**Hand-over after visit: test tube rack for teaching and routine labs**

The customer supplies laboratories that are short of storage. They want a red plastic rack for 24 round-bottomed test tubes, 20 to 25 mm in diameter and 150 mm long, in three rows of eight. We should plan for 30,000 racks a year.

**In use**
- It stands on benches, in refrigerators and in water baths. At most 275 x 120 mm and 80 mm high, so the tubes stay readable above it. Empty, no more than 200 g.
- 24 filled tubes weigh about 2 kg. Staff often pick up a full rack by one end, and it must not come apart.
- A 25 mm tube should lean no more than 3 degrees.
- Water must run out through the bottom, with at least 1.5 mm left open beneath it under load. The empty rack should stay down in a bath.
- It is sterilised empty in steam at 121 °C for 20 minutes, and washed with detergent, 70% ethanol or dilute bleach.
- Empty racks are stacked, and should not shift more than 3 mm either way on each other.
- One end needs room for a 60 x 20 mm adhesive label. Leave room on top for row letters and column numbers.

**Delivery**
- Racks are posted and stored flat, in a pack within 410 x 260 x 15 mm.
- The user sets the rack up by hand, without tools and with no push above 30 N. It must come apart again for scrubbing, with no small loose pieces to lose in a bath.

The designer's answer:

**Flat in the post, stiff on the bench**

Two demands pull against each other. The pack may be only 15 mm thick, yet the rack must carry 2 kg of tubes and survive being lifted by one end. Tubes and rack together weigh about 21 N.

A solid block with 24 bores is the simplest rack. Even cut down to 232 x 98 x 40 mm, with bores 25.6 mm wide and 35 mm deep, it keeps about 477 cm³ of plastic, or 430 g in polypropylene. That is over twice the mass limit, and it cannot go flat. A rigid one-piece frame is light enough but fails on the pack too.

That leaves something the user puts up. Seven loose panels would pack flat, but they need four kinds of moulding and extra joints between floor and walls. I prefer a floor with four walls hinged to it, and separate grid decks that lock the walls upright. That makes three pieces of two kinds, none of them small.

**How many decks hold a tube straight**

The opening is 25.6 mm square, which gives a 25 mm tube 0.6 mm of clearance. A single 3 mm deck would let the tube tip about 7 degrees, since its round bottom slides on the floor. Two decks with their undersides 28 mm apart guide it over 31 mm. The clearance alone then allows 0.6/31, or 1.1 degrees, along each axis, and play between the decks brings it to about 2.

The pitch is 29 mm along and 32.5 mm across, in a plan of 246 x 104 mm. The lower deck's underside is at 35 mm and the upper deck's top at 66 mm. The floor's top is at 6 mm, so a tube goes 60 mm deep. Both decks are the same piece.

**One plastic that bends, snaps and takes steam**

The hinges decide the material. Each is a web 0.35 mm thick across a 1.8 mm gap, about a ninth of the wall's thickness, so only the web bends. If the whole quarter turn falls on its 0.9 mm parallel part, the skin strain is 0.175 x 1.57/0.9 = 31%. Polypropylene draws and survives that; polycarbonate or a glass-filled grade would crack. Polypropylene also stands the cleaners and melts well above 121 °C, where polyethylene is close to melting. The webs have 0.5 mm radii at their roots and hollow ends, so that no tear starts there.

Plain polypropylene has one fault here: it floats. In it the rack would weigh 134 g and displace about 148 cm³, so it would rise with some 0.14 N. Both pieces are therefore moulded in polypropylene with 25% barium sulphate by weight, which reaches 1.13 g/cm³: at 148 x 1.13 = 167 g the rack sinks and stays under 200 g. The moulding shop does not stock that grade, and its only filled polypropylene contains glass, so the barium grade is bought in. It costs more than plain polypropylene, and its hinges have to be tested before release.

**Latches that open at the sides and lock at the ends**

Each deck has twelve tabs, two at each end and four along each side. They enter slots in the walls as the walls swing up. A side tab is two prongs, each 1.1 mm thick, with a 1.4 mm slit between them. The head is 4.6 mm wide and the slot 3.9 mm, so each prong moves in by 0.35 mm, then springs out into a recess 0.5 mm deep on the wall's outer face. Treated as a 4 mm beam on a rigid root, a prong sees 1.5 x 1.1 x 0.35/4² = 3.6% strain, which is acceptable for a latch worked now and then. Once home it is unstrained, so it has no reason to creep in the steriliser.

The nose stands 1.2 mm proud of the wall, with its flanks and underside sloped. It finds its slot from about 0.5 mm to either side and lifts a deck that hangs 0.8 mm low. The slot is 3.6 mm high for a 3 mm deck, because it dips while its wall still leans outward.

The end walls are the handles. A full rack held by one end pulls on the upper deck's two tabs there with 21 x 123/60 = 43 N, nearly 11 N a prong. I estimate that a prong 1.1 mm thick yields at about 14 N. Barbs with 45-degree backs let go at an estimated 10 to 13 N a tab, and this case asks about 22 N. So the end barbs have square backs and are released by pinching the noses. The side barbs keep the 45-degree backs, and a pull frees them upright by upright.

Even so, 11 N against 14 N would be too little for 24 filled tubes, so the end prongs are 1.5 mm thick, with a 5.4 mm head in a 4.7 mm slot. The pull hangs on the barb, 1.08 mm off the prong's middle, and stresses its skin by 1/(3 x 1.5) + 6 x 1.08/(3 x 1.5²) = 1.18 MPa a newton, against 1.75 at 1.1 mm. An end prong thus yields at about 14 x 1.75/1.18 = 21 N. A warm bath still softens it.

Thickness alone would make the prongs 2.5 times as stiff, and the closing push far more than 30 N. The end tabs therefore stand in bays 6 mm deep, not 4.7, and their prongs bend over 5.3 mm. That leaves them (1.5/1.1)³ x (4/5.3)³ = 1.09 times as stiff as the thin ones, so the push on an end wall goes from 23 to 25 N, and the strain is 2.8%. The rim behind such a bay is 2.7 mm wide and sees about 13 MPa in the same lift.

The same lift loads the end hinge. If its web carries all 21 N, it bends at 6 x (21 x 0.9/66)/0.35² = 14 MPa, about half of polypropylene's yield stress when cool.

The 43 N push at that hinge also bends the wall's two 16 mm legs beside the window, at 43 x 31/(2 x 16 x 3.03²/6) = 27 MPa. That is above the 25 MPa at which I take a prong to yield. As the legs give, the lower deck bears on the wall, and the pull on the upper tabs rises toward 21 x 123/28 = 92 N, or 23 N a prong. The 13 MPa in the rim rises with it, toward 28 MPa. The legs must be made stiffer and the pull worked out again before release.

The decks' end notches fit the 70 mm end walls with 0.2 mm of play a side and take the crosswise sway. The side notches leave 1.5 mm beside each 16 mm upright, so that uneven shrinkage cannot jam four uprights at once. The price is that lengthwise knocks reach the prongs' roots; the stress there has still to be worked out.

**A floor that drains and stacks**

The floor is 2.5 mm thick, with 54 x 22 square holes of 2.16 mm. Eight ribs, 2 mm deep, run across under the columns of tubes. They end 1.5 mm above the bench, and only four L-shaped feet touch it. I estimate 1.1 mm of sag under full load. If a warm floor sags further, it settles on its ribs with 2 mm still open.

The feet are 3.5 mm high, and the upright tips rise 3.5 mm above the upper deck. In a stack the feet therefore stand on the deck below and hook round the four outer uprights.

**Moulding**

At 30,000 bases and 60,000 decks a year, both are injection moulded. A flat base would need no slides, but a tool face for a piece about 368 x 226 mm. I mould it with the walls standing, which cuts the area that the press must hold shut to about 246 x 104 mm and leaves the hinges close to their moulded shape in use. This costs four slides and a 0.5-degree taper on the walls' inner faces, which thins them from 3.3 mm at the floor to 2.7 mm at the tips. The floor's two gates open first. Each wall has its own gate, which opens once melt from the floor has crossed the hinge, so no weld line lies in a web and no panel is packed through one. The walls are folded down while warm.

The deck needs no slides. Its openings, slits and barbs all lie in the line of draw, and wedges in the cavity half form the ramps under the noses. There are no bought parts.

**Putting it up**

The base lies feet down. The user raises one end wall, snaps in the lower deck and then the upper, and raises the other end wall onto both. Each side wall follows, its lower tabs pressed home first.

**Check against the brief**

- Places: met, 24, each passing a 25 mm tube.
- Size: met, 248.4 x 106.4 x 69.5 mm over noses, feet and tips.
- Mass: met, 167 g.
- Lean: met for a 25 mm tube, about 2 degrees along an axis and 2.6 toward a corner. A 20 mm tube can lean 10 degrees or more and touch its neighbour; whether that will do is a question for the buyer.
- Carrying 2 kg by one end: missed as drawn, even cool, with 27 MPa in the end wall's legs against 25 MPa, and 11 to 23 N a prong against 21 N, less when warm. Stiffer legs are needed, then tests, cool and warm. Carrying a hot rack by both ends would depart from the brief, so the buyer must be asked.
- Draining, with 1.5 mm open: met, 2 mm even when the floor rests on its ribs. The sag is to be tested.
- Staying down empty: met, 167 g against 148 g of displaced water.
- Steam and cleaners: the material suits them; shape after repeated cycles is to be tested.
- Refrigerator: polypropylene loses toughness near 0 °C, so knocks on a cold rack are to be tested.
- Stacking: met, 1.5 mm of shift lengthwise and 2.4 mm crosswise each way.
- Label: met, with about 22 mm of clear height on a 70 mm wide panel. The label bridges an oval recess 0.4 mm deep.
- Row and column marks: met as room only. One corner of each opening in the first row and column is fuller; no characters are moulded.
- Flat pack: met, 368 x 226 x 12 mm with the decks on the floor. The walls spring part of the way up, so the pack must hold them down.
- Setting up by hand: no tools needed. The highest push, on an end wall, is an estimated 25 N, if side walls are pressed home tab by tab; to be tested.
- Taking apart: to be tested, as the release forces are estimates. No small pieces come loose.

The instructions in the pack must say that the rack is stiff only with all 24 tabs latched and, if the buyer agrees, that a hot one is carried by both ends.

design.py (build123d, millimetres) builds the pieces and their assembly, and ends with product, the parts list, where each made piece names the folder of its shop programs. Its other words: bodies: what moves as one, the first standing still; joins: how the copies of a body hold; followers: pushed along until they touch; order: each copy with the way it comes from, and how far; show: about six seconds of the product at work; limbs: a latch, tab or flap that bends as part of its piece; carries: the load of its use; yearly: how many are made in a year; spec: the ratings, loads, sizes and flows of such a product.

FILE: design.py
"""Fold-up test tube rack, 3 x 8 places for 25 mm tubes: a base with four hinged walls, and two snap-in decks."""
from math import radians, tan

from build123d import *
from build123d.topology import SkipClean


LENGTH, WIDTH, HEIGHT, CORNER_R = 246, 104, 69.5, 6  # the height is over feet and tips
DRAFT, EDGE_R = 1, 0.6

# Floor and feet
FLOOR_Z, FLOOR_T, NOTCH_PLAY = 3.5, 2.5, 1.5
MESH_HOLE, MESH_PITCH, MESH_COLUMNS, MESH_ROWS = 2.16, 4.25, 54, 22
MESH_L = MESH_ROWS * MESH_PITCH
FOOT_T, LEG_L = 1.8, 6.5
LEG_T, FOOT_R = 1.1, 0.5  # the foot's lengthwise leg
RIB_T, RIB_H, RIB_L = 1.6, 2, 88  # a rib under each column of tubes, 1.5 clear of the bench

# Walls
WALL_T, RAIL_Z, TIP_R, ROOT_R = 3.3, 9.5, 2.5, 2
CORE_DRAFT = 0.5
UPRIGHT_W, UPRIGHT_X = 16, (-97, -56, 56, 97)
SIDE_W = 2 * UPRIGHT_X[-1] + UPRIGHT_W
END_W, EAR_W, EAR_Y = 70, 15, (-27, 27)
WINDOW_W, WINDOW_TOP = 38, 35
OVAL_W, OVAL_H, OVAL_Z = 37, 8.5, 55.5
DIMPLE_D, SIDE_DIMPLE_Z, END_DIMPLE_Z, MARK_DEPTH, MARK_SLOPE = 2.2, 5.5, 39, 0.4, 30

# Living hinges between floor and walls
WEB_T, WEB_LAND, WEB_RISE, WEB_INSET = 0.35, 1.8, 0.5, 1
WEB_R, WEB_LAP = 0.5, 0.05  # the radii at a web's roots, which run on into wall and floor
FLOOR_NOTCH = WALL_T + WEB_LAND
HINGE_Y, HINGE_Z = WALL_T + WEB_LAND / 2, FLOOR_Z + WEB_RISE + WEB_T / 2

# Decks
DECK_T, DECK_Z, DECK_NOTCH, NOTCH_R = 3, (35, 63), 3.2, 1.5
SHOULDER_PLAY, SHOULDER_R = 0.2, 0.3  # the end notches hold the end plates' edges and take the crosswise sway
OPENING, PITCH, PLACES = 25.6, (29, 32.5), (8, 3)  # takes test tubes of 20 to 25 across, such as 25 x 150
OPENING_R, INDEX_R = 3, 7

# Snap tabs and their slots
RECESS_W, RECESS_H, RECESS_DEPTH = 6.5, 4.5, 0.5
SLIT, PRONG_T, TAB_PROUD, TAB_DRAFT = 1.4, 1.1, 1.2, 0.5
BAY_DEPTH = 4.7  # a tab stands in a bay of its notch
BAY_W, BAY_SLOPE = 13, 30  # the wall bears on the notch to either side of the bay
END_PRONG_T, END_BAY_DEPTH, END_BAY_SLOPE = 1.5, 6, 60  # the end tabs carry a full rack: thicker prongs, and longer ones to keep the push down
PRONG_R, ROOT_LAP = 0.8, 0.1  # the radius at a prong's root, which runs on into the rim
SIDE_PLAY, HOOK_PLAY = 0.15, 0.1  # beside the prongs and behind the barbs
HEADROOM = 0.6  # a tab rests on its slot's lower edge, and the slot dips as its wall swings out
CATCH, LEAD_IN, FLANK_R = 0.35, 35, 4  # the nose leads in at its underside and its rounded flanks
SIDE_BACK, END_BACK = 45, 0  # barbs' backs, off square: a pull opens a side wall; the end plates, which are the handles, lock
SLOT_W, END_SLOT_W = SLIT + 2 * (PRONG_T + SIDE_PLAY), SLIT + 2 * (END_PRONG_T + SIDE_PLAY)
SLOT_H, RAMP = DECK_T + HEADROOM, TAB_PROUD * tan(radians(LEAD_IN))

# The middle of each edge, turned so that -y points out of the rack
SIDES = [Rot(Z=a) * Pos(Y=-WIDTH / 2) for a in (0, 180)]
ENDS = [Rot(Z=a) * Pos(Y=-LENGTH / 2) for a in (270, 90)]
SIDE_TABS = [edge * Pos(X=x) for edge in SIDES for x in UPRIGHT_X]
END_TABS = [edge * Pos(X=x) for edge in ENDS for x in EAR_Y]
# A wall's inner face, seen from such an edge
INNER_FACE = Plane((0, WALL_T, FLOOR_Z), x_dir=(1, 0, 0), z_dir=(0, -1, -tan(radians(CORE_DRAFT))))
UPWARD = (Align.CENTER, Align.MIN)


def plate_outline(side_notches, depth, end_play, mouth_r, root_r):
    """The rack's plan, notched for the walls; side_notches are (x, width)."""
    with BuildSketch() as outline:
        RectangleRounded(LENGTH, WIDTH, CORNER_R)
        rounded = [tuple(v) for v in outline.vertices()]
        for x, width in side_notches:
            with Locations(SIDES), Locations((x, 0)):
                Rectangle(width + 2 * NOTCH_PLAY, 2 * depth, mode=Mode.SUBTRACT)
        with Locations(ENDS):
            Rectangle(END_W + 2 * end_play, 2 * depth, mode=Mode.SUBTRACT)
        corners = [v for v in outline.vertices() if tuple(v) not in rounded]
        roots = [v for v in corners if min(LENGTH / 2 - abs(v.X), WIDTH / 2 - abs(v.Y)) > depth / 2]
        fillet([v for v in corners if v not in roots], mouth_r)
        fillet([outline.vertices().sort_by_distance(v)[0] for v in roots], root_r)
    return outline.sketch


def side_outline():
    """A rail with four uprights."""
    with BuildSketch() as outline:
        with Locations((0, FLOOR_Z)):
            Rectangle(SIDE_W, RAIL_Z - FLOOR_Z, align=UPWARD)
        with Locations([(x, FLOOR_Z) for x in UPRIGHT_X]):
            Rectangle(UPRIGHT_W, HEIGHT - FLOOR_Z, align=UPWARD)
        fillet(outline.vertices().group_by(Axis.Y)[1], ROOT_R)
        fillet(outline.vertices().group_by(Axis.Y)[-1], TIP_R)
    return outline.sketch


def end_outline():
    """A label panel with two ears, over a window."""
    with BuildSketch() as outline:
        with Locations((0, FLOOR_Z)):
            Rectangle(END_W, HEIGHT - FLOOR_Z, align=UPWARD)
        with Locations((0, DECK_Z[1] + DECK_T)):
            Rectangle(END_W - 2 * EAR_W, HEIGHT, align=UPWARD, mode=Mode.SUBTRACT)
        fillet(outline.vertices().group_by(Axis.Y)[1], EDGE_R)
        fillet(outline.vertices().group_by(Axis.Y)[-1], TIP_R)
        with Locations((0, RAIL_Z)):
            RectangleRounded(WINDOW_W, WINDOW_TOP - RAIL_Z, ROOT_R, align=UPWARD, mode=Mode.SUBTRACT)
    return outline.sketch


def web(length):
    """A living hinge along x, with radii at its four roots and hollow ends, so that no tear starts."""
    span = WEB_LAND + 2 * WEB_LAP
    with BuildPart() as hinge:
        with BuildSketch(Plane.YZ):
            Rectangle(span, WEB_T + 2 * (WEB_R - WEB_LAP))
            with GridLocations(0, WEB_T + 2 * WEB_R, 1, 2):
                SlotOverall(span, 2 * WEB_R, mode=Mode.SUBTRACT)
        extrude(amount=length / 2, both=True)
        with GridLocations(length, 0, 2, 1):
            Cylinder((WEB_LAND + WEB_LAP) / 2, FLOOR_T, mode=Mode.SUBTRACT)
    return hinge.part


def wall(outline, slots, slot_w, dimple_z, oval=False):
    """A wall with its hinge; its outer face lies on y = 0."""
    places = [(x, z + SLOT_H / 2) for x in slots for z in DECK_Z]
    hinge = web(outline.bounding_box().size.X - 2 * WEB_INSET)
    with BuildPart() as panel:
        with BuildSketch(Plane.XZ):
            add(outline)
        extrude(amount=-WALL_T)
        draft(panel.faces().filter_by(Plane.XZ, reverse=True).sort_by(Axis.Z)[1:], Plane.XZ.offset(-WALL_T), DRAFT)
        fillet(panel.edges().group_by(Axis.Y)[0].sort_by(Axis.Z)[1:], EDGE_R)
        split(bisect_by=INNER_FACE)
        # Slots for the tabs, in recesses that take the barbs
        with BuildSketch(Plane.XZ), Locations(places):
            Rectangle(slot_w, SLOT_H)
        extrude(amount=-WALL_T, mode=Mode.SUBTRACT)
        with BuildSketch(Plane.XZ), Locations(places):
            Rectangle(RECESS_W, RECESS_H)
        extrude(amount=-RECESS_DEPTH, taper=DRAFT, mode=Mode.SUBTRACT)
        # Round mark, and the oval field of the label panel
        with BuildSketch(Plane.XZ):
            with Locations((0, dimple_z)):
                Circle(DIMPLE_D / 2)
            if oval:
                with Locations((0, OVAL_Z)):
                    SlotOverall(OVAL_W, OVAL_H)
        extrude(amount=-MARK_DEPTH, taper=MARK_SLOPE, mode=Mode.SUBTRACT)
        with Locations((0, HINGE_Y, HINGE_Z)):
            add(hinge)
    return panel.part


def mesh_column():
    """One column of the floor's drain holes, which widen toward the top."""
    with BuildPart() as column:
        with BuildSketch(Plane.XY.offset(FLOOR_Z)):
            Rectangle(MESH_PITCH, MESH_L)
            with GridLocations(0, MESH_PITCH, 1, MESH_ROWS):
                Rectangle(MESH_HOLE, MESH_HOLE, mode=Mode.SUBTRACT)
        extrude(amount=FLOOR_T)
        draft(column.faces().group_by(SortBy.AREA)[0], Plane.XY.offset(FLOOR_Z), DRAFT)
    return column.part


def make_base():
    """Floor, feet and four hinged walls in one moulding."""
    side = wall(side_outline(), UPRIGHT_X, SLOT_W, SIDE_DIMPLE_Z)
    end = wall(end_outline(), EAR_Y, END_SLOT_W, END_DIMPLE_Z, oval=True)
    column = mesh_column()
    bars = [round(place.position.X / MESH_PITCH) * MESH_PITCH for place in GridLocations(PITCH[0], 0, PLACES[0], 1)]
    with BuildPart() as ribs:
        with BuildSketch(Plane.XY.offset(FLOOR_Z)), Locations([(x, 0) for x in bars]):
            SlotOverall(RIB_L, RIB_T, rotation=90)
        extrude(amount=RIB_H, dir=(0, 0, -1), taper=DRAFT)
    with BuildPart() as base:
        with BuildSketch(Plane.XY.offset(FLOOR_Z)):
            add(plate_outline([(0, SIDE_W)], FLOOR_NOTCH, NOTCH_PLAY, EDGE_R, EDGE_R))
        extrude(amount=FLOOR_T)
        draft(base.faces().filter_by(Plane.XY, reverse=True), Plane.XY.offset(FLOOR_Z), DRAFT)
        # L-shaped feet, which go round the outer uprights' tips of the rack below in a stack
        with BuildSketch(Plane.XY.offset(FLOOR_Z)) as feet:
            with Locations((SIDE_W / 2 + NOTCH_PLAY + FOOT_T, WIDTH / 2 - FLOOR_NOTCH - LEG_T)):
                Rectangle(FOOT_T, FLOOR_NOTCH + LEG_T, align=(Align.MAX, Align.MIN))
                Rectangle(LEG_L, LEG_T, align=(Align.MAX, Align.MIN))
            fillet(feet.vertices(), FOOT_R)
            mirror(about=Plane.YZ)
            mirror(about=Plane.XZ)
        extrude(amount=FLOOR_Z, dir=(0, 0, -1), taper=DRAFT)
        with Locations(SIDES):
            add(side)
        with Locations(ENDS):
            add(end)
        # Mesh, column by column inside a solid border, and the ribs under its bars
        with BuildSketch(Plane.XY.offset(FLOOR_Z)):
            Rectangle(MESH_COLUMNS * MESH_PITCH, MESH_L)
        extrude(amount=FLOOR_T, mode=Mode.SUBTRACT)
        columns = [place * column for place in GridLocations(MESH_PITCH, 0, MESH_COLUMNS, 1)]
        with SkipClean():
            add([*columns, *ribs.solids()], clean=False)
    return base.part


def nose_ramp():
    """The wedge taken from under a tab's nose, so that a closing wall lifts a sagging deck."""
    with BuildPart() as wedge:
        with BuildSketch(Plane.YZ):
            Polygon((-2 * TAB_PROUD, 0), (0, 0), (-TAB_PROUD, RAMP), align=None)
        extrude(amount=RECESS_W / 2, both=True)
    return wedge.part


def snap_tab(back, prong_t, depth):
    """An arrowhead, slit into two barbed prongs; the wall's outer face lies on y = 0."""
    slope, hook = tan(radians(back)), RECESS_DEPTH - HOOK_PLAY
    stem = SLIT / 2 + prong_t
    barb, heel, root = stem + SIDE_PLAY + CATCH, stem + 2 * PRONG_R, depth + ROOT_LAP
    ramp = nose_ramp()
    with BuildPart() as tab:
        with BuildSketch() as plan:
            with BuildLine():
                flank = RadiusArc((barb - RAMP, -TAB_PROUD), (barb, 0), -FLANK_R)
                Polyline(flank @ 1, (barb, hook - CATCH * slope), (stem, hook + SIDE_PLAY * slope), (stem, root), (heel, root),
                         (heel, root + EDGE_R), (0, root + EDGE_R), (0, -TAB_PROUD), flank @ 0)
            make_face()
            fillet(plan.vertices().sort_by_distance((stem, root))[0], PRONG_R)
            mirror(about=Plane.YZ)
            SlotOverall(2 * depth, SLIT, rotation=90, mode=Mode.SUBTRACT)
        extrude(amount=DECK_T, dir=(0, 0, 1))
        draft(tab.faces().filter_by(Plane.XY, reverse=True), Plane.XY, TAB_DRAFT)
        add(ramp, mode=Mode.SUBTRACT)
    return tab.part


def tab_bay(depth, slope):
    """The room round a tab, behind the notch for its wall."""
    with BuildSketch() as bay:
        with Locations((0, DECK_NOTCH)):
            Trapezoid(BAY_W, depth - DECK_NOTCH, slope, align=UPWARD)
        fillet(bay.vertices().group_by(Axis.Y)[-1], NOTCH_R)
    return bay.sketch


def make_deck():
    """A grid of 24 openings with twelve split tabs; the same piece serves both levels."""
    side_tab, end_tab = snap_tab(SIDE_BACK, PRONG_T, BAY_DEPTH), snap_tab(END_BACK, END_PRONG_T, END_BAY_DEPTH)
    side_bay, end_bay = tab_bay(BAY_DEPTH, BAY_SLOPE), tab_bay(END_BAY_DEPTH, END_BAY_SLOPE)
    with BuildSketch() as plain:
        RectangleRounded(OPENING, OPENING, OPENING_R)
    # In the first row and column one corner is fuller, to leave a land for the place's letter or number
    with BuildSketch() as indexed:
        Rectangle(OPENING, OPENING)
        near_left, *others = indexed.vertices().sort_by(lambda v: v.X + v.Y)
        fillet(others, OPENING_R)
        fillet(indexed.vertices().sort_by_distance(near_left)[0], INDEX_R)
    with BuildPart() as deck:
        with BuildSketch():
            add(plate_outline([(x, UPRIGHT_W) for x in UPRIGHT_X], DECK_NOTCH, SHOULDER_PLAY, NOTCH_R, SHOULDER_R))
            with Locations(SIDE_TABS):
                add(side_bay, mode=Mode.SUBTRACT)
            with Locations(END_TABS):
                add(end_bay, mode=Mode.SUBTRACT)
            for n, place in enumerate(GridLocations(*PITCH, *PLACES).local_locations):
                column, row = divmod(n, PLACES[1])
                add(place * (plain if column and row else indexed).sketch, mode=Mode.SUBTRACT)
        extrude(amount=DECK_T)
        draft(deck.faces().filter_by(Plane.XY, reverse=True), Plane.XY, DRAFT)
        fillet(deck.edges().group_by(Axis.Z)[-1], EDGE_R)
        with Locations(SIDE_TABS):
            add(side_tab)
        with Locations(END_TABS):
            add(end_tab)
    return deck.part


if __name__ == "__main__":
    base, deck = make_base(), make_deck()
    assembly = Compound(children=[
        Location((0, 0, 0)) * base,  # Base-1
        Location((0, 0, DECK_Z[0])) * deck,  # Deck-1
        Location((0, 0, DECK_Z[1])) * deck,  # Deck-2
    ])


def limb(name, copy, place, box, root, axis, swing):
    """What lies in the box bends about its root; box and root are given as seen from the place."""
    corners = [(place * Pos(corner)).position for corner in box]
    return {"name": name, "of": copy, "box": [list(map(min, *corners)), list(map(max, *corners))],
            "at": (place * Pos(root)).position, "axis": axis, "range": [0, swing]}


def prong_limb(name, copy, tab, way, prong_t, depth, pinch):
    """One half of a tab, which bends toward the slit."""
    root = depth - SLIT / 2
    box = (0, -TAB_PROUD - 1, -1), (way * RECESS_W / 2, root, DECK_T + 1)
    return limb(name, copy, tab, box, (way * (SLIT + prong_t) / 2, root, 0), (0, 0, -way), pinch)


def wall_limb(name, edge, width):
    """A wall, which swings outward on its web."""
    box = (-width / 2 - 1, -1, FLOOR_Z - 1), (width / 2 + 1, HINGE_Y, HEIGHT + 1)
    return limb(name, "Base-1", edge, box, (0, HINGE_Y, HINGE_Z), Plane(edge).x_dir, FOLD) | {"holds_by": SNAPS[1]}  # the lower deck's barbs hold it as well


DECKS = {"lower": "Deck-1", "upper": "Deck-2"}
SNAPS = [[copy, "Base-1"] for copy in DECKS.values()]
PINCH, END_PINCH, FOLD = 7, 5.5, 90
SIDE_PRONG, END_PRONG = (PRONG_T, BAY_DEPTH, PINCH), (END_PRONG_T, END_BAY_DEPTH, END_PINCH)
WALLS = {"front wall": (SIDES[0], SIDE_W, UPRIGHT_X, SIDE_PRONG), "back wall": (SIDES[1], SIDE_W, UPRIGHT_X, SIDE_PRONG),
         "right end": (ENDS[1], END_W, EAR_Y, END_PRONG)}
# A closing wall cams each prong aside, and it springs back behind the slot.
PRONGS = [(prong_limb(f"{name} {level} prong {n}{half}", copy, edge * Pos(x, 0), way, *sizes), name)
          for name, (edge, _, slots, sizes) in WALLS.items() for level, copy in DECKS.items()
          for n, x in enumerate(slots, 1) for half, way in (("a", -1), ("b", 1))]
TAB_Z = DECK_Z[1] + DECK_T / 2
TUBE_DEPTH = DECK_Z[1] + DECK_T - FLOOR_Z - FLOOR_T
TUBE_AT = [PITCH[0] / 2, -PITCH[1], 140]

FILLER = "barium sulphate, 25% by weight"  # 6% by volume, which leaves hinges, prongs and shrinkage much as in plain PP
MATERIAL = f"PP with {FILLER}"
RED = "#c81e28 plastic"
product = {
    "name": "Fold-up test tube rack, 24 places",
    "yearly": 30000,
    "pieces": {
        "Base": {"folder": "base", "material": MATERIAL, "finish": RED},
        "Deck": {"folder": "deck", "material": MATERIAL, "finish": RED},
    },
    "bodies": {"rack": ["Base-1", *DECKS.values()]},
    "joins": [[*pair, "snap"] for pair in SNAPS],
    "limbs": [wall_limb(name, edge, width) for name, (edge, width, *_) in WALLS.items()] + [prong for prong, _ in PRONGS],
    "followers": [{"joint": prong["name"], "between": [prong["name"], name], "toward": -1} for prong, name in PRONGS],
    # The other three walls lie open while a hand slides each deck into the left end plate; they are then raised and latched
    "order": [{"put": ["Base-1"]}, *({"put": [copy], "path": [[WALL_T + TAB_PROUD, 0, 0], [0, 0, 40]]} for copy in DECKS.values())],
    "show": [{"move": {"front wall": FOLD, "back wall": FOLD}, "seconds": 1.5},
             {"move": {"front wall": 0, "back wall": 0}, "seconds": 1.5},
             {"move": {"right end": FOLD}, "seconds": 1.5},
             {"move": {"right end": 0}, "seconds": 1.5}],
    "carries": [{"on": ["Base-1"], "newtons": 20}],  # 24 filled tubes
    "spec": {
        "size": [LENGTH + 2 * TAB_PROUD, WIDTH + 2 * TAB_PROUD, HEIGHT],  # over the tabs' noses
        "grams": 167,
        "mates": [],
        "wetted": ["Base-1", *DECKS.values()],  # by bath water, steam and spills; the sample stays in its tube
        "meets": ["water", "ethanol", "bleach", "autoclave"],
        "range_c": [-20, 121],
        "acts": [
            # The same for each wall; a side wall is pressed home upright by upright, with 10 N a tab
            {"act": "raise and latch a wall", "joint": "right end", "from": FOLD, "to": 0, "grip": "Base-1", "hold": "Deck-2",
             "at": [LENGTH / 2, 0, TAB_Z - 2], "by": [prong["name"] for prong, name in PRONGS if name == "right end"], "source": "worked",
             "curve": [[90, -1], [6.4, 0], [5.3, 12], [5, 3], [3.2, 3], [2.6, 25], [2.4, 9], [0.2, 9], [0, 0]]},
            {"act": "tube into hole", "mate": "test tube 25 x 150", "hold": "Base-1", "at": TUBE_AT, "by": ["weight"], "source": "worked",
             "curve": [[0, -0.8], [TUBE_DEPTH - 0.5, -0.8], [TUBE_DEPTH, 0]]},
            {"act": "tube from hole", "mate": "test tube 25 x 150", "hold": "Base-1", "at": TUBE_AT, "by": ["weight"], "source": "worked",
             "curve": [[0, 0], [0.5, 0.8], [TUBE_DEPTH, 0.8]]},
            # Empty; a full rack weighs 21 N, which one end plate takes when cool; a hot one is carried by both, with 11 N on each
            {"act": "lift", "mate": "bench", "grip": "Base-1", "at": [-LENGTH / 2, 0, OVAL_Z], "by": ["weight"], "source": "worked",
             "curve": [[0, 0], [1, 1.6], [100, 1.6]]},
            # All four uprights at once; eased out one by one, each takes a quarter of this
            {"act": "pull a side wall open", "joint": "front wall", "from": 0, "to": FOLD, "grip": "Base-1", "hold": "Deck-2",
             "at": [UPRIGHT_X[2], -WIDTH / 2, HEIGHT - 1], "by": [prong["name"] for prong, name in PRONGS if name == "front wall"], "source": "worked",
             "curve": [[0, 0], [0.1, 0], [0.4, 54], [0.5, 20], [0.8, 35], [0.9, 15], [2.6, 15], [3.2, 5], [5.3, 5], [6.4, 0.5], [90, 3]]},
        ],
    },
}
